**Background**

A cleaning contractor for hospitals, schools and offices wants a battery-driven robot that follows mapped routes indoors and fogs empty rooms with liquid disinfectant. It runs the robots itself and repairs them in its own workshop. It will take 300 a year. The maker builds small sheet-metal and plastic service machines. It can't carry large injection moulds, and its fitters work with hand tools.

**Goals**

- Carry 16 L, poured in by hand through an opening no higher than 900 mm.
- Fog 2 to 3 L/h, set by hand, in droplets under 10 µm, over a circle 5 m across while standing.
- Work for 4.5 h on a charge, at an average draw of 150 W.
- Travel at 1 m/s, climb 8° ramps with a full load, and cross 10 mm door sills on dry or wet floors.
- Stop from 1 m/s within 0.5 m. Releasing the emergency stop must not restart the robot.
- Detect obstacles and downward steps in its path.

**Constraints**

- It must turn round in a 700 mm aisle, stand no higher than 1.5 m and weigh no more than 65 kg dry.
- The contractor's docks stay. Each has three sprung contacts, with tips of 8 mm, on its centreline at 126, 151 and 176 mm above the floor, and an infrared beacon at 105 mm. It charges at 29.4 V and 8 A. Docking errors reach 30 mm sideways and 5 mm in height.
- Chlorine and peroxide fog settles on everything, inside and out.
- A fault in the supply of liquid must not wet the electrics.
- The battery must be replaceable with the liquid and fogging equipment in place.

The designer's answer:

**Making the fog and feeding it**

1. *Ultrasound makes the droplets.* Compressed-air nozzles can make fine droplets too, but they need a compressor, and fine orifices that dried disinfectant can clog. A 1.7 MHz disc under a shallow bath gives about 3 µm (0.34 × (8π × 0.073 / (1000 × (1.7×10⁶)²))^⅓). Four discs of 750 ml/h give 3 L/h, and a knob pulses them for less.

2. *The tank stands above the bath.* In the drum, 16 L would fill 86 mm of height over the whole floor, which battery and wheels need, and it would have to be pumped. Above the bath it feeds by gravity, and its opening is about 800 mm up. The price is 16 kg carried high.

3. *A float valve holds the bath at about 34 mm.* An inverted-bottle feed needs no valve, but it floods the bath when the fill lid is opened. Here a Ø3 nozzle passes about 4 to 10 ml/s, against 0.83 ml/s of fog. Nozzle and lever pivot share one turned stand, so nothing is adjusted. A sprung poppet shuts the tank when it is lifted off.

4. *A stuck valve drains past the electrics.* An overflow pipe stands 20 mm above the bath and drips into a catch tub, whose float switch stops the fog. What a full tub can't hold runs down a pipe that ends below the base plate, and onto the floor.

5. *One fan, one mast, four outlets.* I estimate 30 m³/h through four ducts of 36 x 7 mm inside, which is 8 m/s. The outlets rise at 21°, and their tips are 1,333 mm up.

**Carrying 71 kg on uneven floors**

6. *Plates and pillars form the frame.* A welded frame would need straightening before it could hold guide rods parallel. Two 5 mm steel plates on six turned pillars get their hole positions from the laser. The mass limit allows steel, and its weight lies low.

7. *Two driven wheels and three castors.* Wheels on the centreline turn the robot on the spot. Three castors all touch an uneven floor; four would rock.

8. *Hub motors without gears.* Full, the robot weighs 55 + 16 = 71 kg. An 8° ramp takes 71 × 9.81 × sin 8° = 97 N, and rolling at 2 % takes 14 N. At a wheel radius of 85 mm that is 4.7 N m a wheel. The motors give 5 N m rated and 12 peak. Geared motors would give more margin, but they resist being pushed during mapping. With both wheels pushed fully up, springs and their own weight put some 360 N on each tyre. At the axle's clamp, 31 mm inboard, that is 11 N m, about 30 MPa in C45; a bump under one wheel can double it.

9. *The driven wheels are sprung.* Fixed wheels would hang free in a dip. Each wheel slides ±15 mm on two Ø12 rods under two springs of 86 N. With their own weight, the tyres press on the floor with 430 N together. Much stiffer springs would take the castors' load: the empty robot weighs 540 N, so only some 100 N is left there.

10. *The ball bushes are loaded in two directions.* At 12 N m the floor pushes with 141 N, 130 mm below the middle of bushes 43 mm apart: 141 × 130 / (2 × 43) + 141 / 4 = 248 N each. Across that, a tyre load of 360 N, 49 mm outboard, adds 205 N. The push acts at the same offset and twists the carrier between rods 96 mm apart, which adds 141 × 49 / (2 × 96) = 36 N. Together they make 346 N, against 410 N rated. The arms of the next point add to this in corners and over bumps under one wheel, and so does a jolt onto the rubber buffer above the carrier. With both wheels' load on one tyre, the arm's pin pulls 147 mm inboard: (720 × 49 + 360 × 147) / (2 × 43) = 1,026 N. That exceeds the rating, so larger bushes, set further apart, have to be worked out.

11. *Two pinned arms make the wheels rise together.* Without them a tall body would lean on soft springs. A bump under one wheel therefore moves both.

**Seeing, docking and stopping**

12. *The lidar looks out of a slot at 269 mm.* On top, mast and fog would blind it. Four 17 mm posts, a downpipe and the harness cast narrow shadows. A depth camera at 318 mm covers what lies lower. Tilted 20°, with a 60° view, it sees the floor from 318 / tan 50° = 267 mm ahead. A second one looks back, as without it the robot could reverse only over floor it has just crossed.

13. *The dock fixes the battery.* 29.4 V charges seven lithium cells in series. 4.5 h at 150 W take 675 Wh, and 28 Ah aged to 80 % would give only 7 × 3.6 × 28 × 0.8 = 564 Wh. So the pack has seven such strings of 5 Ah cells, 35 Ah, which aged still give 706 Wh. Its 49 cells of 21 x 70 mm, standing in six staggered rows, take 203 x 114 mm of the 210 x 125 mm case. Three strips, flush in the drum, meet the dock's contacts.

14. *The driver ramps each stop at 1.5 m/s².* From 1 m/s that takes 0.33 m. The emergency stop starts the same ramp, and a relay cuts drives and fog about a second later. A latch must then be reset.

**Making 300 a year**

- Chassis plates and brackets: laser-cut steel, tapped or bent, powder coated or zinc plated.
- Wheel carriers and spring bridges: milled aluminium, with the bores for bushes or rods made in one set-up.
- Drum and housing: 3 mm ABS sheet, rolled or hot bent. Shoulder, drum rim and top cover are vacuum formed, which asks for draft.
- Cover lugs: 13 a robot, 3,900 a year, so a small injection mould pays. Four are drilled out for the pins under the drum's front half.
- Tank: rotomoulded HDPE, with a 4 mm wall and generous radii.
- Bath: vacuum-formed PVC with 4° draft; its valve stand, nipple, float lever and overflow pipe are turned from PVC.
- Bezels, fill neck, lid and contact holder: sintered nylon, as their details would need complex tools.
- Bought: castors, ball bushes, stators, magnet rings, battery, driver, computer, fan, discs and sensors.
- Against the fog: the aluminium of suspension, fogging unit, camera rings and knob is anodised, as chlorine pits it when bare. The bought cases of computer and mist converter, still bare in the model, are to be ordered anodised too. The carriers' bores are plugged meanwhile, and the knob's mark is filled with white paint. All open boards are varnished, with plugs, lenses and infrared eyes masked.

**Assembling and opening it again**

1. Bolt pillars and castors to the base plate, and stand the rods in their seats.
2. Slide on the wheel units, add springs and bridges, and tighten the rods once the carriers have aligned them. Then fit the two arms and pin them together.
3. Fit the electronics shelves and the top plate with its lidar. Slide the battery in between the front pillars until its cover's rear foot lies under two screws, and screw the front foot down from above. Then close the drum: its front half drops onto four pins, and the rim keeps it there. Screws from below would mean raising the robot on blocks for each new battery.
4. Add the deck and shoulder, and join the harness, which crosses the slot behind the rear posts. Motor leads run through the hollow axles, with slack for the suspension.
5. Drop in the catch tub. Join two plugs and the drain hose with the fogging unit raised, then lower it until its dowels enter the upper deck, and screw it down.
6. Set the tank over its nipple, screw on the top cover and push in the mast.

The fuses and the battery's plug face a rear hatch. The tank's valve unscrews with its strainer. A coupling at the rear drains bath and tank.

**Checking against the brief**

- 16 L, opening below 900 mm: met, about 800 mm.
- 2 to 3 L/h: missed at the top end. The discs' ratings add up to just 3 L/h, with nothing over for fog that settles in the mast. It takes a fifth disc, which draws some 30 W more. In the present row the middle one of five would stand under the chimney and throw coarse drops into the mast, so the bath has to be laid out anew.
- Under 10 µm: to be tested. The working above gives 3 µm.
- 5 m circle: to be tested.
- 4.5 h at 150 W: met by calculation with a new battery, 35 × 25.2 / 150 = 5.9 h. Aged to 80 % and run flat it gives 4.7 h, which is too close; a discharge test of an aged pack has to show it. At 3 L/h I estimate 179 W, which leaves 4.9 h new and 3.9 h aged. A fifth disc would make it 209 W, which leaves 4.2 h and 3.4 h. The contractor has to be asked whether 4.5 h must hold there too; an aged pack then needs 4.5 × 209 / (25.2 × 0.8) = 47 Ah, so ten strings in a larger case.
- 1 m/s: met, at 112 rpm; 150 W at 5 N m allows 286.
- 8° ramp: to be tested for overheating on a long ramp. Only 6 % is in hand on rated torque, and the brakes' weight or rolling above 2 % would use that up and call for stronger motors; starting on the ramp draws on the peak torque. At the ramp's foot the wheels hang about 13 mm lower and press with only some 190 N, so wet tyres hold 76 N. The push needed there has to be worked out, and softer, longer springs fitted if it is more.
- 10 mm sill: met by calculation on dry floors. The front castor carries an estimated 155 N and needs 1.33 times that, 207 N. The motors give 282 N and dry tyres about 300 N. Each driven wheel then takes 215 N × 40 mm = 8.6 N m of its 12, and a friction of 0.53 where dry tyres give some 0.7.
- The same sill, wet: missed from a creep, as tyres at a friction of 0.4 hold 172 N. The controller therefore takes mapped sills at 0.3 to 0.5 m/s; to be tested. If stopped there, the robot backs off for a run.
- Stop within 0.5 m: met by calculation on a level floor, 0.33 m from the command. Down a wet 8° ramp it isn't shown: that rate takes 71 × 1.5 + 97 - 14 = 190 N, and the tyres hold 172 N at most. Stopping in just 0.5 m takes 1 m/s² and 154 N, which is too close, so a lower speed and a gentler rate for such ramps have to be worked out.
- No restart on release: met by the latch.
- Obstacles and downward steps: missed in part. Steps and things that stand on the floor are seen ahead and behind, but not a shelf that overhangs at the mast's height. That takes a third depth camera, looking up ahead. Fog settles on a window that faces up, so where it sits and how it stays clear have to be worked out.
- 700 mm aisle: met; the robot turns within a 510 mm circle, measured over its cameras.
- Height and mass: met as drawn, 1,333 of 1,500 mm and 55 of 65 kg. What is still to be added has to be weighed against the 10 kg left.
- Dock: met; 8 mm tips with errors of 30 and 5 mm need 68 x 18 mm, and the strips are 80 x 20 mm. The infrared window sits at 105 mm.
- Fog on every surface: coatings, anodising, varnish and the bath's seals are chosen for it; to be tested.
- Fault in the supply of liquid: missed in part. A stuck valve drains past the electrics, though the tank may then empty onto the floor. The tub's switch must also shut a valve between tank and float valve, which springs shut without power. It needs a pocket of its own in the basin, which has to be worked out, as the tank plugs straight onto the float valve. A leaking drain hose would drip onto the deck, where cables run. It needs a tray that drains below the base, and a way for that drain past cables and battery has to be found.
- Battery: met, with the robot on its wheels. The drum's rim is unscrewed and lifted, the front half of the drum is lifted off its pins, and two screws in front of the battery free it, once its leads, the router's and the drum half's are unplugged.
- Making and repair: no large injection mould is needed. Hand tools and a small press do the fitting; the valve boss and contact studs have to be bought ready welded.

One more weak spot is that there is no holding brake. After an emergency stop on a ramp, the shorted motors let the robot creep downhill. Each driven wheel needs a brake that springs shut without power and holds over (65 + 16) × 9.81 × sin 8° × 0.085 / 2 = 4.7 N m, at the mass limit with a full tank. It must sit above the tyre, as the hub is full, and have a hand release, so that a flat robot can still be pushed to its dock.

The model that follows has no fifth disc, upward camera, shut-off valve, hose tray, larger bushes or brakes yet, and it can't be released without them.

design.py (build123d, millimetres) builds the pieces and their assembly, and ends with product, the parts list, where each made piece names the folder of its shop programs. Its other words: bodies: what moves as one, the first standing still; joins: how the copies of a body hold; joints: a tree, each at 0 in the pose drawn; stops: copies that meet at the end of a range; loops: pins that close a linkage; rolls: how it runs on the floor; springs: their two ends; cables: drawn only; order: each copy with the way it comes from, and how far; show: about six seconds of the product at work; along: threaded on before the wire is fixed; carries: the load of its use; yearly: how many are made in a year; spec: the ratings, loads, sizes and flows of such a product; drives: what moves each axis; tools: tool points with their payload. Part 1 of 4:

FILE: design.py
"""Mobile disinfection misting robot: round two-wheel chassis, ultrasonic atomizer, 16 L tank, four-way head. The front faces -y."""

import functools
import math

from build123d import *


# ---------------------------------------------------------------- sizes: frame
PLATE_T = 5
SHEET_T, SHEET_R = 2, 2  # brackets, shelves and trays, and their inner bend radius
BASE_D, BASE_Z = 485, 70
EDGE_BREAK = 0.5  # under the base plate, where hands lift the robot
BASE_TOP = BASE_Z + PLATE_T
TOP_D, TOP_Z = 476, 247
SLOT_Z = TOP_Z + PLATE_T  # floor of the lidar slot
DECK_D, DECK_T, DECK_Z = 492, 3, 286
DECK_TOP = DECK_Z + DECK_T
UPPER_DECK, UPPER_WINDOW, UPPER_WINDOW_X, UPPER_Z = (344, 280), (146, 190), -65, 422
PILLAR_D, POST_D, POST_THREAD = 20, 17, 16
PILLARS = [(s * x, y) for x, y in ((170, -120), (170, 120), (122, -172)) for s in (-1, 1)]  # the battery slides out between the front two
POSTS = [(s * x, y) for x, y in ((102, -55), (129, 75)) for s in (-1, 1)]
RISERS = [(s * 159, y) for y in (-95, 82) for s in (-1, 1)]  # the atomizer is screwed down over them
GROMMETS, GROMMET_HOLE = [(-129, 102), (129, 102), (-22, 190)], 20  # the harness crosses the slot behind the rear posts; the third is for the rear camera's lead
DOWNPIPE_AT = (106, -18)  # it crosses the slot behind the right front post
PITCH = {3: 0.5, 4: 0.7, 5: 0.8, 6: 1, 8: 1.25}  # ISO metric coarse
CLEAR = {3: 3.4, 4: 4.5, 5: 5.5, 6: 6.6}
SINK_D = 13.5  # for ISO 10642 M6

# ---------------------------------------------------------------- sizes: hub motors (z runs outward from the middle of the tyre)
TRACK, TYRE_D, TYRE_W = 374, 170, 45
AXLE_Z = TYRE_D / 2
RIM_D, RIM_FLANGE_D, RIM_HALF, RIM_WALL = 140, 147, 20, 17  # RIM_WALL: the inside of its closed end
BEARING_BORE, BEARING_D, BEARING_W = 17, 35, 10  # 6003
BEARING_SEAT = BEARING_D - 0.02  # N7: the outer rings turn under the load
INNER_BEARING_Z, END_FLOAT = -17, 0.2  # the float keeps the cover from squeezing the bearings
SEAL_D, SEAL_W = 30, 7  # DIN 3760, 17 x 30 x 7
COVER_T, COVER_BOSS_D = 5, 44
COVER_SCREWS, COVER_CIRCLE = 6, 133
COVER_CORD, CORD_CHAMFER = 1, 1.4  # the cover's O-ring lies in the chamfer of the rim's mouth
MAGNET_RING_D, MAGNET_RING_W, MAGNETS, MAGNET_T = 124, 25, 30, 3
STATOR_D, STATOR_BORE, STATOR_W, TEETH, TOOTH_W = 111, 76, 22, 27, 5.5
HUB_BORE, HUB_RECESS, HUB_WEB = 19, 68, (5, 15)
KEY_W, KEY_L, KEY_DEPTH = 5, 10, 3  # DIN 6885 A
AXLE_END, AXLE_FLAT, AXLE_FLAT_END, AXLE_BORE, AXLE_COLLAR_D = -69, 7, -31, 8, 21
LEAD_SLOT, LEAD_SLOT_Z, AXLE_BORE_END = (10, 7), -1, 2  # where the leads leave the axle's bore
SENSOR_SCREWS, SENSOR_PLUG_ANGLE = [(0, -26), (0, 26)], 45
LEAD_R, LEAD_ZS, LEAD_GUIDE, LEAD_GUIDE_Z = 30, (-2.2, -13.4), (14, 4), -8  # the phase leads pass over the bearing, outside the encoder ring and under the hub's rim

# ---------------------------------------------------------------- sizes: suspension
BLOCK_W, BLOCK_L, BLOCK_CORNER = 36, 128, 8
GUIDE_X = TRACK / 2 + AXLE_FLAT_END - BLOCK_W / 2
GUIDE_Y, ROD_D, TRAVEL = 48, 12, 15
ROD_CORE_D = ROD_D - 0.04  # as ground; its hard chrome brings it to 12 g6 for the LM12UU bushes
CARRIER_Z, CARRIER_H = AXLE_Z + AXLE_FLAT, 70
BUSH_D, BUSH_L, BUSH_PROUD, BUSH_GROOVES = 21, 30, 4, (23, 1.3, 20)  # stainless LM12UU ball bushes; the upper ones stand proud and centre the springs
CAP_L, CAP_H, CAP_GAP = 48, 21.5, 0.5  # the gap lets the cap squeeze the axle
CAP_SCREWS = [(x, y) for x in (-10, 10) for y in (-16, 16)]
BUFFER_D, BUFFER_H = 30, 40
BRIDGE_Z = CARRIER_Z + CARRIER_H + TRAVEL + BUFFER_H
BRIDGE_H, BRIDGE_SCREW_Y = TOP_Z - BRIDGE_Z, 24
SPRING_POCKET, ROD_SOCKET, ROD_SEAT, HEAD_POCKET = (29, 8), (12.1, 18), (12.1, 2), (11, 7)  # diameter, depth
ROD_Z = BASE_TOP - ROD_SEAT[1]
ROD_L = BRIDGE_Z + ROD_SOCKET[1] - ROD_Z
SPRING_Z = CARRIER_Z + CARRIER_H
SPRING_D, SPRING_WIRE, SPRING_COILS, SPRING_FREE = 28, 3, 11, 81  # 4.8 N/mm and 86 N each as fitted: the tyres carry 430 N and push the front castor up a 10 mm sill; the castors keep 100 N with an empty tank
SPRING_L = BRIDGE_Z + SPRING_POCKET[1] - SPRING_Z
STOP_WASHER_D, STOP_WASHER_T = 32, CARRIER_Z - TRAVEL - BASE_TOP
WELL_W, WELL_L, WELL_X = 66, 176, 191
ARM_H, ARM_Z, ARM_GAP, ARM_FOOT, ARM_TIP = 36, 126, 2, 34, 22  # two pinned arms make the carriers rise together, so that the wheels' wide track takes the roll
ARM_X = GUIDE_X - BLOCK_W / 2
ARM_SCREWS, ARM_PIN_X, ARM_PIN_D, ARM_PIN_L, ARM_PIN_HOLE, ARM_SLOT = [(23, z) for z in (-10, 10)], 9, 8, 10, 6.1, (12, 8.2)

# ---------------------------------------------------------------- sizes: castors
CASTOR_WHEEL_D, CASTOR_RACE_H = 50, 8
GUARD_W, GUARD_L, GUARD_T, GUARD_H = 174, 88, 3, 16  # the channel that carries the front castor
FRONT_CASTOR = dict(high=BASE_Z - GUARD_T, plate=(70, 90), holes=(52, 74), sheet=2.5, race=52, tread=42, hub=52, trail=18)
REAR_CASTOR = dict(high=BASE_Z, plate=(60, 60), holes=(48, 48), sheet=2, race=40, tread=20, hub=25, trail=23)
FRONT_CASTOR_AT, REAR_CASTORS_AT = (0, -182), [(-83, 175), (83, 175)]

# ---------------------------------------------------------------- sizes: battery and electronics
BATTERY, BATTERY_Y = (210, 125, 100), -97
BATTERY_GLANDS, GLAND_Z, GLAND_L = {"power": (-96, 10), "data": (96, 6)}, 88, 6  # x, diameter
PAD, PAD_Y, PAD_SQUEEZE = (160, 30, 6), 28, 2
STRAP_W, STRAP_FOOT, STRAP_TAB = 170, 22, (90, 25)
STRAP_H = BATTERY[2] + 2 * PAD[2] - PAD_SQUEEZE
STRAP_HALF = BATTERY[1] / 2 + 0.5
STRAP_SCREWS = [(x, y) for x in (-55, 55) for y in (-STRAP_HALF - 15, STRAP_HALF + 19)]  # the rear foot slides under its two
ROUTER, ROUTER_SCREWS = (100, 70, 26), [(-57, 0), (57, 0)]
RACK_Y, DRIVER_Y, SHELF, STANDOFF_H = 120, 95, (204, 120), 60
RACK_POSTS = [(x, y) for x in (-92, 92) for y in (-50, 15)]
SHELF_Z = [BASE_TOP + STANDOFF_H, BASE_TOP + 2 * STANDOFF_H + SHEET_T]
DRIVER, DRIVER_SCREWS = (130, 97, 31), [(x, y) for x in (-72, 72) for y in (-28, 28)]
COMPUTER, COMPUTER_SCREWS = (130, 104, 42), DRIVER_SCREWS
EAR_T = 2
BOARD_T, BOARD_HOLE, CLINCH_H = 1.6, 3.2, 8
CLINCH_HOLE = {3: 4.2, 4: 5.4}  # for self-clinching nuts and standoffs
POWER_BOARD, POWER_HOLES = (160, 100), [(x, y) for x in (-75, 0, 75) for y in (-45, 45)]
POWER_PLUGS = dict(battery=(38, 40), atomizer=(66, 40), switch=(-14, 43), high_band=(-42, 43), stop=(-53, 43), low_band=(-64, 43),  # these and the fuses face the hatch
                   drives=(40, -38), dock=(14, -40), control=(-20, -43), router=(-48, -43), computer=(-62, -41))
LIDAR_D, LIDAR_Y, LIDAR_Z, LIDAR_BASE_H, LIDAR_H = 75, -153, 227, 29, 55
LIDAR_SCREWS = [(x, y) for x in (-20, 20) for y in (-20, 20)]
CRADLE_W, CRADLE_HALF, CRADLE_FOOT = 70, 44, 24
CRADLE_SCREWS = [(s * (CRADLE_HALF + 16), y) for s in (-1, 1) for y in (-22, 22)]
SPEAKER, SPEAKER_Y, SPEAKER_SCREWS = (56, 20), 130, [(x, y) for x in (-23, 23) for y in (-23, 23)]

# ---------------------------------------------------------------- sizes: chassis covers
SKIN_T = 3
DRUM_R, DRUM_H, DRUM_SEAM = 246, 176, 0.1  # the seam: degrees left open at each end of a half
DRUM_IN = DRUM_R - SKIN_T
BAND_T, LOW_BAND, HIGH_BAND = 2.5, (72, 14), (353, 15)  # foot, height
BAND_LEAD_HOLE, BAND_LEAD_ANGLE, BAND_LEAD_ZS = 5, 106, (80, 360)
JUMPER_ANGLES = (176, 184)  # a plugged lead joins the lower band's halves, so that each shell comes off alone
CONTACT, CONTACT_ZS = (80, 20), [126, 151, 176]
SLIT, SLIT_Z, WINDOW_PLAY = (68, 10), 105, 0.5
HOLDER_W, HOLDER_Z, HOLDER_H, HOLDER_BACK, HOLDER_BOSS = 96, 93, 100, 236, 5
RECEIVER_SCREW_X, STUD_FLANGE, STUD_L = 36, 6.5, 20  # M5 studs, welded to the back of the contacts
HATCH, HATCH_Z, HATCH_OPENING = (230, 110), 165, (170, 76)
HATCH_SCREWS = [(90 + a, HATCH_Z + z) for a in (-23, 23) for z in (-42, 42)]  # degrees from +x, height
LUG, LUG_SCREW, LUG_BOSS_D = (24, 12, 14), 11, 9.5  # the lugs cemented inside the covers: wide, deep, high; their screw from the wall
FRONT_LUGS, REAR_LUGS, RING_LUGS = [-152, -120, -60, -28], [28, 90, 152], [-165, -120, -60, -15, 55, 125]
PILOT = {2.2: 1.7, 2.9: 2.3, 4.2: 3.3}  # for thread-forming screws
TRIM_R, TRIM_OPENING_R, TRIM_Z, TRIM_T = 250, 228, 240, 2.75
TRIM_H = SLOT_Z - TRIM_Z + TRIM_T
TRIM_SCREW_R, TRIM_SCREW_ANGLES = 233, (10, 90, 170)  # the rim lifts to free the shells
RING_R, RING_Z, RING_H = 250, 284, 106
RING_DRAFT = math.tan(math.radians(1))
SHOULDER_H, SHOULDER_T = 213, 2.7
SHOULDER_TOP = (380, 314, 18)  # wide, deep, corner
CREASES = (39, 46.5)  # where the corner facets meet the ring, degrees from +x
FACET_FOOT, FACET_TOP, SWITCH_X, SWITCH_HOLE = 240, 156, 36, 22.3  # the flat for the two switches
SWITCH_PLATE, DRAIN_Y, DRAIN_THREAD = (112, 56), -40, 18  # the drain's coupling lies below the switches
NOTCH_W, NOTCH_Y, NOTCH_R = 149, -171, 12
CAMERA_Z, CAMERA_HOLE, CAMERA_BEZEL_D, CAMERA_RING_D, CAMERA_WINDOW_D = 318, 50, 56, 46, 32
CAMERA_FACE, CAMERA_DEPTH, CAMERA_SCREWS = 253, 17, [(x, y) for x in (-14, 14) for y in (-14, 14)]
CAMERA_ANGLES = (180, 0, -90, 90)  # left, right, front and rear, degrees from +x
DEPTH_TILT = 20  # the front and rear ones are depth cameras, which see the floor from 270 mm off the drum

# ---------------------------------------------------------------- sizes: atomizer
HOUSING_W, HOUSING_CORNER, HOUSING_Z, HOUSING_H = 368, 16, 440, 320
HOUSING_D, HOUSING_RETURN = 300, 140
BACK_W, BACK_LIP, BACK_Y = 322, 8, HOUSING_D / 2 - 2 * SKIN_T
LEVEL_WINDOW, LEVEL_Z = (26, 131), 683
BEZEL, BEZEL_R, PANEL, PANEL_R, PANEL_T, PANEL_Z = (146, 99, 17), 14, (136, 90), 10, 2, 531
KNOB_D, KNOB_H, KNOB_GAP, KNOB_SCREW_Z, KNOB_MARK = 36, 18, 1, 10, (2, 0.6)
POT_BUSH, POT_SHAFT, POT_FLAT, POT_WALL, POT_TAB = 7, 6, 1.5, 2, 7.8
INLET, GRILLE, GRILLE_Z, GRILLE_T = (134, 54), (160, 70), 536, 3
FILTER, FILTER_HOOD = (138, 58, 10), 12  # a foam pad behind the grille, under a hood that sheds spills
GRILLE_SCREWS = [(x, z) for x in (-74.5, 74.5) for z in (-26, 26)]
TAB_W, TAB_T, TAB_FOOT, TAB_H, TAB_SCREW_Z = 30, 6, 22, 16, 9  # the tabs locate the top cover, and those at the sides take its screws
FRONT_TABS_X, SIDE_TABS_Y, INSERT_D, INSERT_L = (-100, 100), (-60, 60), 4, 4
SHOULDER_SEAL, SHOULDER_SEAL_T = (377.5, 311.5, 17), 6  # foam, squeezed by a quarter between the housing and the shoulder's rim
TRAY_H, TRAY_SCREW_Z, TRAY_TIP, TRAY_PLAY = 24, 16, (6, 10), 1  # the flanges' tips lean in and lead the housing on
TRAY_SCREWS_X, TRAY_SCREWS_Y, TRAY_SCREW_SLOT = (-110, 110), (-80, 80), 7
HOLD_DOWN_HOLE, KEY_HOLE = 7.5, 12  # a long key reaches the tray's four screws through the basin's flange, once the tank is out
COLUMNS, COLUMN_D = [(s * 159, y) for y in (-118, 104) for s in (-1, 1)], 12  # uneven, so that it fits one way only
DOWEL_D, DOWEL_L, DOWEL_HEX, DOWEL_PILOT, DOWEL_STUD = 8, 12, 13, 1.8, 14
DOWEL_HOLE, DOWEL_SLOT, DOWEL_CLEAR = 8.5, 12, 11  # one hole and one slot locate, the other two are clear
DOWEL_FOOT = HOUSING_Z - UPPER_Z - DECK_T
FRAME, FRAME_Z, FRAME_LIP, FRAME_NOTCH = (344, 278), 575, 18, 7  # the plate under the basin's flange
BASIN, BASIN_R, BASIN_T, BASIN_DEPTH, BASIN_DRAFT = (280, 240), 20, 2.5, 93, 4
BASIN_Z = FRAME_Z + SHEET_T + BASIN_T  # top of its flange
BATH_Z = BASIN_Z - BASIN_DEPTH
BATH, BATH_Y, BASIN_FILLET = (256, 126), -45, 5
LEDGE_DEPTH = 30  # the ledge that the fan hangs from drains into the bath
LEDGE_Z = BASIN_Z - LEDGE_DEPTH
FAN, FAN_T, FAN_BORE, FAN_AT, FAN_HUB = 80, 25, 76, (86, 70), 35  # clear of the chimney's drip
FAN_SCREWS = [(x, y) for y in (-35.75, 35.75) for x in (-35.75, 35.75)]  # the 71.5 square of an 80 mm fan
CURB, CURB_H = 82, 10  # it lifts the fan's mouth 19 mm above the overflow's
CURB_TOP = LEDGE_Z + CURB_H
BAFFLE_H, BAFFLE_SHELF = 10, 19
GUARD_SLOT, GUARD_PITCH = 6.5, 9
TRANSDUCERS, TRANSDUCER_THREAD, TRANSDUCER_D = [(x, -20) for x in (-72, -24, 24, 72)], 30, 40
SEAL_T, SEAL_SET = 2.5, 2  # flat seals, free and squeezed
LEVEL_SWITCH_AT, LEVEL_THREAD = (80, -72), 8  # it opens when the bath falls to 25 mm
OVERFLOW_AT = (48, -66)  # near the bath's middle, where it sloshes least
OVERFLOW_D, OVERFLOW_BORE, OVERFLOW_H, OVERFLOW_FLANGE = 14, 10, 54, (25, 4)  # its mouth stands 20 mm above the bath
OVERFLOW_SPIGOT, DUCKBILL_T, DUCKBILL_L = (13.8, 12), 1.5, 16  # the pipe's end takes the duckbill valve or the downpipe
TAIL_END = 420 - BATH_Z  # overflow and drain end under the tray
TUB, TUB_AT, TUB_R, TUB_DEPTH, TUB_FLANGE = (104, 184), (83, 0), 14, 66, (124, 218)  # it catches 0.9 L from the overflow
TUB_Z = UPPER_Z + DECK_T + BASIN_T  # top of its flange
TUB_FLOOR = TUB_Z - TUB_DEPTH
TUB_SCREWS, TUB_SWITCH_AT = [(0, -102), (0, 102)], (83, 40)  # the switch raises the alarm at 0.4 L
DOWNPIPE_D, DOWNPIPE_T, DOWNPIPE_Z = 16, 1, 64  # it leads a full tub past the electrics, and lets out under the base
DOWNPIPE_L = TUB_FLOOR + TAIL_END + OVERFLOW_SPIGOT[1] - DOWNPIPE_Z
HOSE_D, HOSE_BORE, BARB_L, CLAMP_W, CLAMP_T = 12, 8, 16, 6, 0.6
OSCILLATOR, OSCILLATOR_HOLES = (44, 70), [(17, -30), (-17, 30)]
TRANSISTOR_PINS, TRANSISTOR_HOLE, TRANSISTOR_TAB = (0, -31), (0, -49), 2.7  # TO-220F, screwed to the tray, which is its heat sink
CONVERTER, CONVERTER_AT, CONVERTER_SCREWS = (74, 74, 32), (20, 85), [(-43, 0), (43, 0)]
MIST_BOARD, MIST_BOARD_AT, MIST_HOLES = (100, 64), (-90, 80), [(x, y) for x in (-45, 45) for y in (-27, 27)]
MIST_PLUGS = dict(power=(43, -12), signal=(-43, -8), fan=(6, 26), level=(-9, 26), knob=(-26, 26))
MIST_OUTPUTS = [(x, -26) for x in (-30, -10, 10, 30)]
OSCILLATOR_PLUGS = dict(supply=(8, 29), transducer=(-15, 16))
SOCKETS = {20: (-122, -15), 16: (-122, 20)}  # GX20 for power, GX16 for signals
GASKET, GASKET_W, GASKET_T = (296, 256), 6, 5  # EPDM foam of 3 kPa: the empty tank's weight squeezes it by 30 %

# ---------------------------------------------------------------- sizes: tank and valve
TANK, TANK_R, TANK_T, TANK_EDGE = (346, 278, 203.5), 26, 4, 12
TANK_Z = FRAME_Z + SHEET_T + 6  # it stands on the heads of the four screws over the columns
SUMP, SUMP_H, CHIMNEY_D = (277.6, 237.6), 12, 62  # the step locates the tank in the basin within 1.5 mm and takes its side loads
TANK_PAD_X = 135  # two pads under the top cover hold the tank down
FILL, FILL_Y = (90, 50), 95
VALVE_AT, VALVE_Z, VALVE_HOLE = (-92, -72), TANK_Z - SUMP_H, 30
BOSS_D, BOSS_H, BOSS_PILOT, BOSS_MOUTH, VALVE_THREAD, VALVE_PITCH = 40, 8, 3, (26, 1.5), 24, 1.5  # the valve screws out of the tank with its strainer and seal
VALVE_HEX, VALVE_HEX_H, VALVE_SHOULDER, VALVE_RELIEF = 30, 14, -BOSS_H - SEAL_SET, (21.8, 2.5)
VALVE_SEAT, VALVE_BORE, VALVE_WEB, VALVE_SLOT, VALVE_POCKET = TANK_T + 1, 12, (-1, -8), (10.5, 3), (11, -15)  # the web guides the stem, and its slot passes the liquid
SLEEVE_D, SLEEVE_BORE, SLEEVE_END, SLEEVE_LEAD = 24, 18, -37, (1.2, 2)  # the sleeve seals on the nipple, and guards the stem when the tank is set down
STEM_D, STEM_END, STEM_THREAD, POPPET_D, POPPET_SEAL_T = 6, -23, 9, 16, 1.5  # with the poppet shut
POPPET_WASHER, POPPET_BOLT_HEAD = (12, 4.3, 1), 2.8  # ISO 7093 and ISO 4017, M4
POPPET_LIFT = 4  # the nipple holds the poppet open by so much; the tank may stand 2 mm higher or lower, and the bath stays as deep
STRAINER, STRAINER_Z, STRAINER_T, STRAINER_GROOVE = (18, 20), 1.5, 0.5, (17, 1.2)  # bore, height; its rim snaps into the groove
STRAINER_RIM = (21, 3)  # rubber, so that it stretches over the body's lip; it passes through the boss's thread
SEAT_LIP, SEAL_GROOVE = 0.6, 5
VALVE_SPRING_D, VALVE_SPRING_WIRE, VALVE_SPRING_COILS, VALVE_SPRING_FREE = 8.5, 0.6, 6, 21  # 2.3 N on the shut poppet
VALVE_SPRING_L = VALVE_WEB[1] - STEM_END - POPPET_LIFT
BATH_DEPTH = 34  # the float lies level and shuts the nozzle
LEVER_D, LEVER_TAIL, LEVER_ARM, LEVER_THREAD, LEVER_REACH = 10, 5, 84, 10, 14  # LEVER_REACH: from the pivot to the nozzle
PIVOT = (VALVE_AT[0] - LEVER_REACH, VALVE_AT[1], BATH_Z + BATH_DEPTH)
FLOAT_PAD_D, FLOAT_PAD_H, FLOAT_PAD_TOP = 6, 4, 5.5  # its top: above the pivot
FLOAT_D, FLOAT_ARM, PIN_D, FLOAT_PIN_L = 40, 110, 3, 24
FLOAT_DROP = round(math.degrees(math.asin((BATH_DEPTH - FLOAT_D / 2) / FLOAT_ARM)), 1)
NIPPLE_D, NIPPLE_TIP, NIPPLE_SLOT, NIPPLE_FLANGE_T, NIPPLE_SCREWS = 17.6, 14, 3, 3, [(0, -16), (0, 16)]
NIPPLE_RING, NIPPLE_RING_Z, NIPPLE_GROOVE = (15, 1.8), 15, (15.2, 2.4)
NOZZLE_D, NOZZLE_ROOT, NOZZLE_BORE, NOZZLE_L = 4, 7, 3, 2  # it passes 4 to 10 ml/s, and the mist takes 0.8
STAND_D, STAND_BORE, STAND_FLOOR, STAND_SLOT, STAND_THREAD = 40, 24, 2, LEVER_D + 0.6, 9
STAND_PILOT, STAND_FLAT, DRAIN_D, DRAIN_BORE = 20, 8.5, 14, 6  # the pilot's flat aims the float
STAND_H = BATH_DEPTH + FLOAT_PAD_TOP + NOZZLE_L
NIPPLE_H = VALVE_Z + STEM_END + POPPET_LIFT - POPPET_WASHER[2] - POPPET_BOLT_HEAD - BATH_Z - STAND_H

# ---------------------------------------------------------------- sizes: top cover, tube and head
HOOD_Z, HOOD_H, HOOD_T, HOOD_ROUND, HOOD_CHAMFER = HOUSING_Z + HOUSING_H + 0.1, 33, 2.4, 24, 12
HOOD_DRAFT = 1.5
HOOD_LEAN = math.tan(math.radians(HOOD_DRAFT))
ROOF_Z = HOOD_Z + HOOD_H
NECK, NECK_T, NECK_DEPTH, NECK_RIM, LID, LID_T = (110, 69), 2, 28, 3, (104, 66), 4  # the neck's lower edge marks 16 L
LID_GASKET_T, LID_GAP, LID_TAB, LID_VENT = 3, 2, (30, 10), 1.5
LID_MAGNETS, LID_MAGNET = [(-46, 118), (46, 118)], (5, 2)  # two pairs; the lid opens with 5 N at its tab
NECK_GASKET_T = 6  # squeezed by 30 %, it keeps splashes out of the housing
HINGE_Y, KNUCKLE_L, KNUCKLE_R, HINGE_LUG, PIN_L = 61, 60, 3.5, 8, 16
LID_SEAT = NECK_T + NECK_RIM + LID_GAP
HINGE_Z = ROOF_Z + LID_SEAT + LID_T / 2
COLLAR_D, COLLAR_TOP_D, COLLAR_H, COLLAR_SOCKET = 106, 80, 24, 20
SPIGOT_D, SPIGOT_L, SPIGOT_BORE = 64.8, 100, 50  # it tapers as the chimney does, with 0.5 mm of play
LIP_SEAL, LIP_SEAL_Z, LIP_GROOVE = (55, 63.6, 5), -91, 6  # only its thin lip touches, so that a hand pulls the mast
TUBE_D, TUBE_T, CEMENT = 72, 2, 0.2
HEAD_D, HEAD_Z, HEAD_H, HEAD_SOCKET, HEAD_ROOF, HEAD_EDGE = 78, 1238, 63, 25, 6, (11, 7)
TUBE_Z = ROOF_Z + COLLAR_H - COLLAR_SOCKET
TUBE_L = HEAD_Z + HEAD_SOCKET - TUBE_Z
OUTLET, OUTLET_T, OUTLET_R, OUTLET_L, OUTLET_RISE, OUTLET_ROOT = (38, 9), 1, 2.2, 148, 21, (26, 38)  # its root: radius, height in the head
OUTLET_WAYS = range(0, 360, 90)
LID_REACH = Vector(LID[1] + LID_TAB[1], LID_T / 2)
LID_OPEN = math.floor(10 * math.degrees(math.acos((TUBE_D / 2 - HINGE_Y) / LID_REACH.length) - math.atan(LID_REACH.Y / LID_REACH.X))) / 10  # it leans on the tube

UP, DOWN, FRONT, REAR, LEFT, RIGHT = (0, 0, 1), (0, 0, -1), (0, -1, 0), (0, 1, 0), (-1, 0, 0), (1, 0, 0)
STANDING, HANGING = (Align.CENTER, Align.CENTER, Align.MIN), (Align.CENTER, Align.CENTER, Align.MAX)


# ---------------------------------------------------------------- sketches, cutters and places
def half_section(*points):
    """Half of a round piece, as (radius, z); a third number rounds that corner."""
    with BuildSketch(Plane.XZ) as section:
        Polygon(*[p[:2] for p in points], align=None)
        for r, z, corner in (p for p in points if len(p) == 3):
            fillet(section.vertices().sort_by_distance((r, z, 0))[0], corner)
    return section.sketch


def bent_section(plane, points, thickness, radius):
    """The section of a bent sheet that lies to the left of the line through the points."""
    ways = [(Vector(b) - Vector(a)).normalized() for a, b in zip(points, points[1:])]
    sides = [Vector(-w.Y, w.X) for w in ways]
    far = [Vector(p) + (a + b) * (thickness / (1 + a.dot(b))) for p, a, b in zip(points, sides[:1] + sides, sides + sides[-1:])]
    with BuildSketch(plane) as section:
        Polygon(*points, *[(p.X, p.Y) for p in reversed(far)], align=None)
        for near, other, a, b in zip(points[1:], far[1:], ways, ways[1:]):
            inside, outside = (other, near) if a.cross(b).Z > 0 else (near, other)
            fillet(section.vertices().sort_by_distance(inside)[0], radius)
            fillet(section.vertices().sort_by_distance(outside)[0], radius + thickness)
    return section.sketch


def octagon(wide, deep, corner):
    """Corners of a rectangle with cut corners, anticlockwise from the front left."""
    x, y = wide / 2, deep / 2
    return [(corner - x, -y), (x - corner, -y), (x, corner - y), (x, y - corner), (x - corner, y), (corner - x, y), (-x, y - corner), (-x, corner - y)]


def tapped_hole(d, depth):
    """A blind thread along -z, drilled three pitches deeper."""
    with BuildPart() as hole:
        Cylinder(d / 2, depth, align=HANGING)
        Cylinder((d - PITCH[d]) / 2, depth + 3 * PITCH[d], align=HANGING)
    return hole.part


def radial_window(size, corner, z, side):
    """A cutter for the drum whose ends stand square to the wall; side -1 is the front."""
    wide, high = size
    with BuildPart() as cutter:
        for reach in (DRUM_R - 35, DRUM_R + 6):
            across = 2 * reach * math.tan(wide / 2 / DRUM_R)
            with BuildSketch(Plane((0, side * reach, z), RIGHT, (0, side, 0))):
                RectangleRounded(across, high, corner) if corner else SlotOverall(across, high)
        loft(ruled=True)
    return cutter.part


def facing(at, way):
    return Plane(at, z_dir=way).location


def polar(radius, degrees, z=0):
    return radius * math.cos(math.radians(degrees)), radius * math.sin(math.radians(degrees)), z


def about(centre, points):
    return [(centre[0] + x, centre[1] + y) for x, y in points]


def corners(wide, deep):
    return [(x * wide / 2, y * deep / 2) for x in (-1, 1) for y in (-1, 1)]


def ring_radius(z):
    return RING_R - (z - RING_Z) * RING_DRAFT


SIDES = [Rot(0, 0, 180), Rot(0, 0, 0)]  # left, right: the two drive units are alike
HUBS = [side * Plane((TRACK / 2, 0, AXLE_Z), UP, RIGHT).location for side in SIDES]
GUIDES = [(s * GUIDE_X, y) for s in (-1, 1) for y in (-GUIDE_Y, GUIDE_Y)]
BRIDGE_SCREWS = [(s * GUIDE_X, y) for s in (-1, 1) for y in (-BRIDGE_SCREW_Y, BRIDGE_SCREW_Y)]
FRONT_CASTOR_SCREWS = about(FRONT_CASTOR_AT, corners(*FRONT_CASTOR["holes"][::-1]))
REAR_CASTOR_SCREWS = [p for at in REAR_CASTORS_AT for p in about(at, corners(*REAR_CASTOR["holes"]))]
RING_LUG_R = ring_radius(DECK_TOP) - SHOULDER_T
SHELL_PINS = [polar(DRUM_IN - LUG_SCREW, a)[:2] for a in FRONT_LUGS]  # the front shell lifts off them once the rim is up
DRUM_LUG_SCREWS = [polar(DRUM_IN - LUG_SCREW, a)[:2] for a in REAR_LUGS]
RING_LUG_SCREWS = [polar(RING_LUG_R - LUG_SCREW, a)[:2] for a in RING_LUGS]
TRIM_SCREWS = [polar(TRIM_SCREW_R, a)[:2] for a in TRIM_SCREW_ANGLES]
BATTERY_SCREWS = about((0, BATTERY_Y), STRAP_SCREWS)
TRAY_STANDOFFS = [p for at in TRANSDUCERS for p in about(at, OSCILLATOR_HOLES)] + about(MIST_BOARD_AT, MIST_HOLES)
TRANSISTOR_SCREWS = [p for at in TRANSDUCERS for p in about(at, [TRANSISTOR_HOLE])]
FRONT_TABS = [Plane((x, SKIN_T - HOUSING_D / 2, 0), LEFT, REAR).location for x in FRONT_TABS_X]  # z = 0 is the seam under the top cover
SIDE_TABS = [Plane((s * (HOUSING_W / 2 - SKIN_T), y, 0), (0, -s, 0), (-s, 0, 0)).location for s in (-1, 1) for y in SIDE_TABS_Y]
TAB_SCREW = facing((0, TAB_SCREW_Z, HOOD_LEAN * TAB_SCREW_Z - SKIN_T), (0, HOOD_LEAN, -1))  # on the cover's outside, as a tab sees it
FACET = Plane((0, (FACET_FOOT + FACET_TOP) / 2, (RING_H + SHOULDER_H) / 2), LEFT, (0, SHOULDER_H - RING_H, FACET_FOOT - FACET_TOP))
PAD_POCKET = facing((FLOAT_PAD_H - FLOAT_PAD_TOP, 0, LEVER_REACH), LEFT)  # in the float's lever
OUTLETS = [Rot(0, 0, a) * Pos(OUTLET_ROOT[0], 0, OUTLET_ROOT[1]) * Rot(0, -OUTLET_RISE, 0) for a in OUTLET_WAYS]


# ---------------------------------------------------------------- frame
def make_base_plate(edge_break=EDGE_BREAK):
    with BuildPart() as plate:
        with BuildSketch():
            Circle(BASE_D / 2)
            with Locations((-WELL_X, 0), (WELL_X, 0)):  # wheel wells
                RectangleRounded(WELL_W, WELL_L, 14, mode=Mode.SUBTRACT)
            with Locations((-GUIDE_X, 0), (GUIDE_X, 0)):  # the axle cap, the motor's lead and the overflow's pipe dip through here
                RectangleRounded(BLOCK_W + 50, CAP_L + 6, 6, mode=Mode.SUBTRACT)
        extrude(amount=PLATE_T)
        if edge_break:
            chamfer(plate.faces().sort_by(Axis.Z)[0].edges(), edge_break)
        with Locations(*PILLARS, *GUIDES, *about((0, RACK_Y), RACK_POSTS)):
            Hole(CLEAR[6] / 2)
        with Locations(*[(x, y, PLATE_T) for x, y in GUIDES]):
            Cylinder(ROD_SEAT[0] / 2, ROD_SEAT[1], align=HANGING, mode=Mode.SUBTRACT)
        with Locations(*FRONT_CASTOR_SCREWS, *REAR_CASTOR_SCREWS, *SHELL_PINS):
            Hole(5 / 2)
        with Locations(*BATTERY_SCREWS, *about((0, DRIVER_Y), DRIVER_SCREWS)):
            Hole(4 / 2)
        with Locations(*DRUM_LUG_SCREWS):
            Hole(5 / 2 + 0.1)
    return plate.part


def make_top_plate():
    with BuildPart() as plate:
        Cylinder(TOP_D / 2, PLATE_T, align=STANDING)
        with Locations((0, LIDAR_Y)):
            Hole(LIDAR_D / 2 + 1.5)
        with Locations(*GROMMETS, DOWNPIPE_AT):
            Hole(GROMMET_HOLE / 2)
        with Locations(*POSTS):
            Hole(CLEAR[6] / 2)
        with Locations(*about((0, LIDAR_Y), CRADLE_SCREWS)):
            Hole(4 / 2)
        with Locations(*TRIM_SCREWS):
            Hole(3 / 2)
        with Locations(*[(x, y, PLATE_T) for x, y in PILLARS + BRIDGE_SCREWS]):
            CounterSinkHole(CLEAR[6] / 2, SINK_D / 2, counter_sink_angle=90)
    return plate.part


def make_deck():
    with BuildPart() as deck:
        Cylinder(DECK_D / 2, DECK_T, align=STANDING)
        with Locations(*POSTS, *RISERS):
            Hole(CLEAR[6] / 2)
        with Locations(*GROMMETS, DOWNPIPE_AT):
            Hole(GROMMET_HOLE / 2)
        with Locations(*RING_LUG_SCREWS):
            Hole(5 / 2 + 0.1)
        with Locations((0, SPEAKER_Y)):  # the voice prompts leave through the slot
            with Locations(*SPEAKER_SCREWS):
                Hole(3 / 2)
            with PolarLocations(14, 6):
                Hole(4)
            Hole(4)
    return deck.part


def make_upper_deck():
    with BuildPart() as deck:
        with BuildSketch():
            RectangleRounded(*UPPER_DECK, 16)
            with Locations((UPPER_WINDOW_X, 0)):
                RectangleRounded(*UPPER_WINDOW, 12, mode=Mode.SUBTRACT)
            with Locations(TUB_AT):
                RectangleRounded(TUB[0] + 2 * BASIN_T + 1, TUB[1] + 2 * BASIN_T + 1, TUB_R + BASIN_T, mode=Mode.SUBTRACT)
            with Locations(COLUMNS[1]):
                SlotOverall(DOWEL_SLOT, DOWEL_HOLE, mode=Mode.SUBTRACT)
        extrude(amount=DECK_T)
        with Locations(*RISERS):
            Hole(CLEAR[6] / 2)
        with Locations(COLUMNS[0]):
            Hole(DOWEL_HOLE / 2)
        with Locations(*COLUMNS[2:]):
            Hole(DOWEL_CLEAR / 2)
        with Locations(*about(TUB_AT, TUB_SCREWS)):
            Hole(4 / 2)
    return deck.part


def tapped_bar(d, length):
    """A round bar with M6 in both ends."""
    with BuildPart() as bar:
        Cylinder(d / 2, length, align=STANDING)
        chamfer(bar.edges().filter_by(GeomType.CIRCLE), 0.5)
        if length < 3 * POST_THREAD:
            Hole(6 / 2)
        else:
            with Locations(facing((0, 0, length), UP), facing((0, 0, 0), DOWN)):
                add(tapped_hole(6, POST_THREAD), mode=Mode.SUBTRACT)
    return bar.part


def make_pillar():
    return tapped_bar(PILLAR_D, TOP_Z - BASE_TOP)


def make_slot_post():
    return tapped_bar(POST_D, DECK_Z - SLOT_Z)


def make_riser():
    return tapped_bar(PILLAR_D, UPPER_Z - DECK_TOP)


def make_castor_carrier():
    y = GUARD_L / 2
    with BuildPart() as channel:
        extrude(bent_section(Plane.YZ, [(y, -GUARD_H), (y, 0), (-y, 0), (-y, -GUARD_H)], GUARD_T, GUARD_T), GUARD_W / 2, both=True)
        with Locations((0, -FRONT_CASTOR_AT[1])):
            with Locations(*FRONT_CASTOR_SCREWS):
                Hole(CLEAR[5] / 2)
    return channel.part


def make_battery_cover():
    y, foot, x = STRAP_HALF, STRAP_HALF + SHEET_T + STRAP_FOOT, BATTERY[0] / 2 + 0.5
    with BuildPart() as cover:
        extrude(bent_section(Plane.YZ, [(-foot, 0), (-y, 0), (-y, STRAP_H), (y, STRAP_H), (y, 0), (foot, 0)], SHEET_T, SHEET_R), STRAP_W / 2, both=True)
        low = STRAP_H - STRAP_TAB[1]  # two tabs keep the pack from sliding sideways
        extrude(bent_section(Plane.XZ, [(-x, low), (-x, STRAP_H), (x, STRAP_H), (x, low)], SHEET_T, SHEET_R), STRAP_TAB[0] / 2, both=True)
        with Locations(*STRAP_SCREWS):
            Hole(CLEAR[4] / 2)
        with Locations(*STRAP_SCREWS[1::2]):  # open to the rear, so that the battery is fixed from the front alone
            Box(CLEAR[4], STRAP_FOOT, 4 * SHEET_T, align=(Align.CENTER, Align.MIN, Align.CENTER), mode=Mode.SUBTRACT)
        with Locations(*ROUTER_SCREWS):
            Hole(CLINCH_HOLE[4] / 2)
    return cover.part


def make_battery_pad():
    with BuildPart() as pad:
        with BuildSketch():
            RectangleRounded(*PAD[:2], 4)
        extrude(amount=PAD[2])
    return pad.part


def make_shelf():
    with BuildPart() as shelf:
        with BuildSketch():
            RectangleRounded(*SHELF, 8)
            with GridLocations(28, 0, 4, 1):  # air slots
                SlotOverall(60, 12, rotation=90, mode=Mode.SUBTRACT)
        extrude(amount=SHEET_T)
        with Locations(*RACK_POSTS):
            Hole(CLEAR[6] / 2)
        with Locations(*POWER_HOLES):
            Hole(CLINCH_HOLE[3] / 2)
        with Locations(*COMPUTER_SCREWS):
            Hole(CLINCH_HOLE[4] / 2)
    return shelf.part


def make_lidar_cradle():
    x, foot, high = CRADLE_HALF, CRADLE_HALF + SHEET_T + CRADLE_FOOT, TOP_Z - LIDAR_Z
    with BuildPart() as cradle:
        extrude(bent_section(Plane.XZ, [(foot, high), (x, high), (x, 0), (-x, 0), (-x, high), (-foot, high)], SHEET_T, SHEET_R), CRADLE_W / 2, both=True)
        with Locations(*CRADLE_SCREWS):
            Hole(CLEAR[4] / 2)
        with Locations(*LIDAR_SCREWS):
            Hole(CLEAR[3] / 2)
    return cradle.part


# ---------------------------------------------------------------- suspension
def make_guide_rod():
    return tapped_bar(ROD_CORE_D, ROD_L)


def make_wheel_carrier():
    with BuildPart() as carrier:
        with BuildSketch():
            RectangleRounded(BLOCK_W, BLOCK_L, BLOCK_CORNER)
        extrude(amount=CARRIER_H)
        with Locations((0, -GUIDE_Y), (0, GUIDE_Y)):
            Hole(BUSH_D / 2)  # H7, for the bushes
        chamfer(carrier.edges().filter_by(GeomType.CIRCLE).filter_by(lambda e: abs(e.radius - BUSH_D / 2) < 0.01), 0.3)
        with Locations(*[facing((x, y, 0), DOWN) for x, y in CAP_SCREWS], *[facing((-BLOCK_W / 2, y, ARM_Z - CARRIER_Z + z), LEFT) for y, z in ARM_SCREWS]):
            add(tapped_hole(6, POST_THREAD), mode=Mode.SUBTRACT)
    return carrier.part


def make_anti_roll_arm():
    """The right one, about the robot's middle; the pin is bolted to one arm and runs in the other's slot."""
    web = ARM_GAP / 2
    with BuildPart() as arm:
        extrude(bent_section(Plane.XY, [(-ARM_TIP, web), (ARM_X, web), (ARM_X, ARM_FOOT)], PLATE_T, PLATE_T), ARM_H / 2, both=True)
        with Locations(*[facing((ARM_X, y, z), RIGHT) for y, z in ARM_SCREWS]):
            Cylinder(CLEAR[6] / 2, PLATE_T, align=HANGING, mode=Mode.SUBTRACT)
        with BuildSketch(Plane.XZ):
            with Locations((ARM_PIN_X, 0)):
                Circle(ARM_PIN_HOLE / 2)
            with Locations((-ARM_PIN_X, 0)):
                SlotOverall(*ARM_SLOT)
        extrude(amount=-web - PLATE_T, mode=Mode.SUBTRACT)
    return arm.part


def make_axle_cap():
    seat = CAP_H + CAP_GAP - AXLE_FLAT
    with BuildPart() as cap:
        with BuildSketch():
            RectangleRounded(BLOCK_W, CAP_L, 4)
        extrude(amount=CAP_H)
        with BuildSketch(Plane.YZ):
            with Locations((0, seat + CAP_H / 2)):
                SlotCenterToCenter(CAP_H, BEARING_BORE, rotation=90)
        extrude(amount=BLOCK_W, both=True, mode=Mode.SUBTRACT)
        with Locations(*CAP_SCREWS):
            Hole(CLEAR[6] / 2)
    return cap.part


def make_spring_bridge():
    with BuildPart() as bridge:
        with BuildSketch():
            RectangleRounded(BLOCK_W, BLOCK_L, BLOCK_CORNER)
        extrude(amount=BRIDGE_H)
        with Locations((0, -GUIDE_Y), (0, GUIDE_Y)):
            Hole(CLEAR[6] / 2)
            for d, depth in (SPRING_POCKET, ROD_SOCKET):
                Cylinder(d / 2, depth, align=STANDING, mode=Mode.SUBTRACT)
            with Locations((0, 0, BRIDGE_H)):
                Cylinder(HEAD_POCKET[0] / 2, HEAD_POCKET[1], align=HANGING, mode=Mode.SUBTRACT)
        with Locations((0, -BRIDGE_SCREW_Y, BRIDGE_H), (0, BRIDGE_SCREW_Y, BRIDGE_H)):
            add(tapped_hole(6, POST_THREAD), mode=Mode.SUBTRACT)
        with Locations(facing((0, 0, 0), DOWN)):
            add(tapped_hole(8, POST_THREAD), mode=Mode.SUBTRACT)
    return bridge.part


def ring(outside, bore, high):
    with BuildPart() as piece:
        Cylinder(outside / 2, high, align=STANDING)
        Hole(bore / 2)
    return piece.part


def make_suspension_spring():
    return ring(SPRING_D, SPRING_D - 2 * SPRING_WIRE, SPRING_L)


def make_stop_washer():
    return ring(STOP_WASHER_D, ROD_D + 0.5, STOP_WASHER_T)


# ---------------------------------------------------------------- hub motor
def make_axle():
    r, collar, seat, end = BEARING_BORE / 2, AXLE_COLLAR_D / 2, HUB_BORE / 2 - 0.015, RIM_WALL + BEARING_W
    shoulder, step = INNER_BEARING_Z + BEARING_W, RIM_WALL - END_FLOAT
    with BuildPart() as axle:
        bore = [(0, AXLE_BORE_END + 0.3 * AXLE_BORE), (AXLE_BORE / 2, AXLE_BORE_END), (AXLE_BORE / 2, AXLE_END + 0.5), (AXLE_BORE / 2 + 0.3, AXLE_END)]  # the leads run in it
        revolve(half_section(*bore, (r - 0.5, AXLE_END), (r, AXLE_END + 1.5), (r, shoulder), (collar, shoulder), (collar, HUB_WEB[0]), (seat, HUB_WEB[0]),
                             (seat, step - 0.6), (seat - 0.2, step), (r, step), (r, end - 1), (r - 0.5, end), (0, end)), Axis.Z)
        with Locations((AXLE_FLAT, 0, AXLE_FLAT_END)):  # the flat takes the motor's torque
            Box(r, BEARING_BORE, AXLE_FLAT_END - AXLE_END, align=(Align.MIN, Align.CENTER, Align.MAX), mode=Mode.SUBTRACT)
        with BuildSketch(Plane.YZ):
            with Locations((0, LEAD_SLOT_Z)):
                SlotOverall(*LEAD_SLOT, rotation=90)
        extrude(amount=AXLE_COLLAR_D, mode=Mode.SUBTRACT)
        with BuildSketch(Plane.YZ.offset(HUB_BORE / 2 - KEY_DEPTH)):
            with Locations((0, sum(HUB_WEB) / 2 + 0.5)):
                SlotOverall(KEY_L, KEY_W, rotation=90)
        extrude(amount=KEY_W, mode=Mode.SUBTRACT)
    return axle.part


def make_stator_hub():
    seat, half, (near, far) = STATOR_BORE / 2 - 0.02, STATOR_W / 2, HUB_WEB
    with BuildPart() as hub:
        revolve(half_section((HUB_BORE / 2 + 0.3, near), (HUB_RECESS / 2, near), (HUB_RECESS / 2, -half), (seat - 0.5, -half), (seat, 1 - half), (seat, half),
                             (seat + 2.5, half), (seat + 2.5, far), (HUB_BORE / 2, far), (HUB_BORE / 2, near + 0.3)), Axis.Z)
        Box(HUB_BORE / 2 + KEY_W - KEY_DEPTH + 0.3, KEY_W, 4 * far, align=(Align.MIN, Align.CENTER, Align.CENTER), mode=Mode.SUBTRACT)
        with Locations(*SENSOR_SCREWS):
            Hole(3 / 2)
    return hub.part


def make_lead_guide():
    """It is glued in the hub's recess, and holds the three phase leads off the rotor."""
    wide, high = LEAD_GUIDE
    with BuildPart() as guide:
        with BuildSketch():
            Circle(HUB_RECESS / 2 - 0.02)
            with Locations((LEAD_R - 2.7, 0)):
                Rectangle(HUB_RECESS, wide, align=(Align.MIN, Align.CENTER), mode=Mode.INTERSECT)
            with Locations((LEAD_R, 0)):
                RectangleRounded(3, 6.5, 0.8, mode=Mode.SUBTRACT)
        extrude(amount=high / 2, both=True)
    return guide.part

def make_wheel_rim():
    r, flange, bore, seat = RIM_D / 2, RIM_FLANGE_D / 2, MAGNET_RING_D / 2, BEARING_SEAT / 2
    face, floor = RIM_HALF + 3, RIM_WALL + BEARING_W
    with BuildPart() as rim:
        revolve(half_section((bore + CORD_CHAMFER, -RIM_HALF), (r - 0.5, -RIM_HALF), (r, 1 - RIM_HALF), (r, RIM_HALF), (flange, RIM_HALF), (flange, face - 1), (flange - 1, face),
                             (32, face), (23, floor + 5), (0, floor + 5), (0, floor + 1.5), (seat - 3, floor + 1.5), (seat - 3, floor), (seat, floor), (seat, RIM_WALL + 0.5),
                             (seat + 0.5, RIM_WALL), (bore - 4, RIM_WALL), (bore - 4, MAGNET_RING_W / 2), (bore, MAGNET_RING_W / 2), (bore, CORD_CHAMFER - RIM_HALF)), Axis.Z)
        with Locations(*[facing(polar(COVER_CIRCLE / 2, 360 * k / COVER_SCREWS, -RIM_HALF), DOWN) for k in range(COVER_SCREWS)]):
            add(tapped_hole(4, 10), mode=Mode.SUBTRACT)
    return rim.part


def make_motor_cover():
    flange, spigot, boss, seat = RIM_FLANGE_D / 2, MAGNET_RING_D / 2 - 0.02, COVER_BOSS_D / 2, BEARING_SEAT / 2
    outside, inside, end = -RIM_HALF - COVER_T, 3.5 - RIM_HALF, INNER_BEARING_Z + BEARING_W
    with BuildPart() as cover:
        revolve(half_section((SEAL_D / 2 + 0.4, outside), (flange - 1, outside), (flange, outside + 1), (flange, -RIM_HALF), (spigot, -RIM_HALF), (spigot, inside - 0.5), (spigot - 0.5, inside),
                             (boss + 2, inside), (boss + 2, end - 5), (boss, end - 5), (boss, end - 0.5), (boss - 0.5, end), (seat + 0.5, end), (seat, end - 0.5), (seat, INNER_BEARING_Z),
                             (SEAL_D / 2, INNER_BEARING_Z), (SEAL_D / 2, outside + 1)), Axis.Z)
        with PolarLocations(COVER_CIRCLE / 2, COVER_SCREWS):
            Hole(CLEAR[4] / 2)
    return cover.part


def make_tyre():
    r, bead, tread, half = RIM_D / 2, RIM_FLANGE_D / 2 + 0.5, TYRE_D / 2, TYRE_W / 2
    with BuildPart() as tyre:
        revolve(half_section((r, -RIM_HALF), (bead, -RIM_HALF), (bead + 2, -half), (tread, -half, 7), (tread, half, 7), (bead + 2, half), (bead, RIM_HALF), (r, RIM_HALF)), Axis.Z)
    return tyre.part


def make_stator_core():
    with BuildPart() as core:
        with BuildSketch():
            Circle(STATOR_D / 2)
            Circle(STATOR_D / 2 - 2.5, mode=Mode.SUBTRACT)
            with PolarLocations(STATOR_D / 2, TEETH, start_angle=180 / TEETH):
                Rectangle(8, 2.5, mode=Mode.SUBTRACT)
            with PolarLocations((STATOR_D + STATOR_BORE) / 4, TEETH):
                Rectangle((STATOR_D - STATOR_BORE) / 2 - 3, TOOTH_W)
            Circle(STATOR_BORE / 2 + 4)
            Circle(STATOR_BORE / 2, mode=Mode.SUBTRACT)
        extrude(amount=STATOR_W / 2, both=True)
    return core.part


def make_stator_winding():
    root = STATOR_BORE / 2 + 4.5
    with BuildPart() as coil:
        with BuildSketch(Plane.YZ.offset(root)):
            RectangleRounded(TOOTH_W + 4, STATOR_W + 8, 4)
            Rectangle(TOOTH_W, STATOR_W, mode=Mode.SUBTRACT)
        extrude(amount=9.5)
    with BuildPart() as winding:
        with PolarLocations(0, TEETH):
            add(coil.part)
        revolve(half_section(*[(root + r, -STATOR_W / 2 - z) for r, z in ((1, 1), (3, 1), (3, 3), (1, 3))]), Axis.Z)  # the links from coil to coil
    return winding.part


def make_magnet_ring():
    with BuildPart() as rotor:
        with BuildSketch():
            Circle(MAGNET_RING_D / 2 - 0.03)
            Circle(STATOR_D / 2 + 0.5, mode=Mode.SUBTRACT)
            with PolarLocations(STATOR_D / 2 + 0.5, MAGNETS):
                Rectangle(2 * MAGNET_T, 0.8, mode=Mode.SUBTRACT)
        extrude(amount=MAGNET_RING_W / 2, both=True)
    return rotor.part


def make_sensor_board():
    with BuildPart() as board:
        Cylinder(HUB_RECESS / 2 - 1, BOARD_T, align=STANDING)
        Hole(AXLE_COLLAR_D / 2 + 6)
        with Locations(*SENSOR_SCREWS):
            Hole(BOARD_HOLE / 2)
        with Locations((-COVER_BOSS_D / 2 - 2, 0, 0)):  # the encoder's read head
            Box(8, 12, 9.7, align=HANGING)
        with PolarLocations(27, 1, SENSOR_PLUG_ANGLE):  # the lead's plug
            Box(6, 14, 6, align=HANGING)
    return board.part


def make_key():
    with BuildPart() as key:
        with BuildSketch(Plane.YZ):
            SlotOverall(KEY_L, KEY_W, rotation=90)
        extrude(amount=KEY_W)
    return key.part


def make_lead_sleeve():
    """It seals and grips the motor's lead where that leaves the axle."""
    bore, r = 3, AXLE_BORE / 2 + 0.15
    with BuildPart() as sleeve:
        revolve(half_section((bore, -1.5), (r + 1.5, -1.5), (r + 1.5, 0), (r, 0), (r, 9), (r - 0.5, 10), (bore, 10)), Axis.Z)
    return sleeve.part


def make_slot_grommet():
    """It lines the slot through which the leads leave the axle's bore."""
    long, wide = LEAD_SLOT
    with BuildPart() as grommet:
        with BuildSketch(Plane.YZ):
            SlotOverall(long + 0.2, wide + 0.2, rotation=90)
            SlotOverall(long - 1.4, wide - 1.4, rotation=90, mode=Mode.SUBTRACT)
        extrude(amount=(AXLE_COLLAR_D - AXLE_BORE) / 2 + 1.5)
    return grommet.part


def make_shaft_seal():
    r, out = BEARING_BORE / 2, SEAL_D / 2
    with BuildPart() as seal:
        revolve(half_section((r + 1.5, 0), (out - 0.5, 0), (out, 0.7), (out, SEAL_W), (out - 1.6, SEAL_W), (out - 1.8, 2), (r + 2.2, 2), (r + 2.4, 6.5), (r + 1.6, 6.5), (r, 5), (r + 1.4, 2)), Axis.Z)
    return seal.part


# ---------------------------------------------------------------- chassis covers
def drum_half(side):
    with BuildPart() as half:
        wall = half_section((DRUM_IN, 0), (DRUM_R, 0), (DRUM_R, DRUM_H), (DRUM_IN, DRUM_H))
        revolve(wall.rotate(Axis.Z, 90 * side - 90 + DRUM_SEAM), Axis.Z, 180 - 2 * DRUM_SEAM)
    return half.part


def band_lead_holes(*angles):
    return Locations(*[facing(polar(DRUM_R, a, BAND_LEAD_ZS[0] - BASE_Z), polar(1, a)) for a in angles])


def make_front_shell():
    with BuildPart() as shell:
        add(drum_half(-1))
        for size, z in [(CONTACT, z) for z in CONTACT_ZS] + [(SLIT, SLIT_Z)]:
            add(radial_window([s + WINDOW_PLAY for s in size], 0, z - BASE_Z, -1), mode=Mode.SUBTRACT)
        with band_lead_holes(JUMPER_ANGLES[1]):
            Cylinder(BAND_LEAD_HOLE / 2, 4 * SKIN_T, mode=Mode.SUBTRACT)
    return shell.part


def make_rear_shell():
    with BuildPart() as shell:
        add(drum_half(1))
        add(radial_window(HATCH_OPENING, 8, HATCH_Z - BASE_Z, 1), mode=Mode.SUBTRACT)
        with Locations(*[facing(polar(DRUM_R, a, z - BASE_Z), polar(1, a)) for a, z in HATCH_SCREWS]):
            Cylinder(CLEAR[4] / 2, 4 * SKIN_T, mode=Mode.SUBTRACT)
        with band_lead_holes(BAND_LEAD_ANGLE, JUMPER_ANGLES[0]):
            Cylinder(BAND_LEAD_HOLE / 2, 4 * SKIN_T, mode=Mode.SUBTRACT)
    return shell.part


def make_hatch():
    with BuildPart() as hatch:
        Cylinder(DRUM_R + SKIN_T, 2 * HATCH[1])
        Hole(DRUM_R)
        add(radial_window(HATCH, 8, 0, 1), mode=Mode.INTERSECT)
        with Locations(*[facing(polar(DRUM_R, a, z - HATCH_Z), polar(1, a)) for a, z in HATCH_SCREWS]):
            Cylinder(CLEAR[4] / 2, 4 * SKIN_T, mode=Mode.SUBTRACT)
    return hatch.part


def drum_inlay(size):
    """A strip that lies flush in the front of the drum."""
    with BuildPart() as strip:
        Cylinder(DRUM_R, 2 * size[1])
        Hole(DRUM_IN)
        add(radial_window(size, 0, 0, -1), mode=Mode.INTERSECT)
    return strip.part


def make_charging_contact():
    return drum_inlay(CONTACT)


def make_docking_window():
    return drum_inlay(SLIT)


def make_contact_holder():
    with BuildPart() as holder:
        with BuildSketch(Plane.XZ.offset(HOLDER_BACK)):
            RectangleRounded(HOLDER_W, HOLDER_H, 6, align=(Align.CENTER, Align.MIN))
        extrude(amount=DRUM_R - HOLDER_BACK)
        Cylinder(DRUM_IN, 3 * HOLDER_H, mode=Mode.INTERSECT)
        with Locations(*[facing((x, -HOLDER_BACK, SLIT_Z - HOLDER_Z), REAR) for x in (-RECEIVER_SCREW_X, RECEIVER_SCREW_X)]):
            Cylinder(4, HOLDER_BOSS, align=STANDING)
            with Locations((0, 0, HOLDER_BOSS)):
                Cylinder(PILOT[2.9] / 2, 20, align=HANGING, mode=Mode.SUBTRACT)
        with BuildSketch(Plane.XZ):
            with Locations(*[(0, z - HOLDER_Z) for z in CONTACT_ZS]):
                Circle(STUD_FLANGE / 2 + 0.25)
            with Locations((0, SLIT_Z - HOLDER_Z)):
                SlotOverall(SLIT[0] - 14, SLIT[1] - 2)
        extrude(amount=DRUM_R, mode=Mode.SUBTRACT)
    return holder.part


def make_cover_lug():
    """A screw boss on a foot that is cemented inside the drum or the ring; the foot's face lies at x = 0."""
    wide, _, high = LUG
    with BuildPart() as lug:
        with BuildSketch():
            with Locations((-DRUM_IN, 0)):
                Circle(DRUM_IN)
                Circle(DRUM_IN - SKIN_T, mode=Mode.SUBTRACT)
            Rectangle(4 * SKIN_T, wide, mode=Mode.INTERSECT)
            with Locations((-LUG_SCREW, 0)):
                Circle(LUG_BOSS_D / 2)
                Rectangle(LUG_SCREW - 1, SKIN_T, align=(Align.MIN, Align.CENTER))
        extrude(amount=high, taper=1)
        with Locations((-LUG_SCREW, 0)):
            Cone(PILOT[4.2] / 2 - 0.11, PILOT[4.2] / 2 + 0.02, high, align=STANDING, mode=Mode.SUBTRACT)
    return lug.part


def make_front_lug():
    """A cover lug, drilled out to stand on a pin in the base plate."""
    with BuildPart() as lug:
        add(make_cover_lug())
        with Locations((-LUG_SCREW, 0)):
            Hole(CLEAR[5] / 2)
    return lug.part
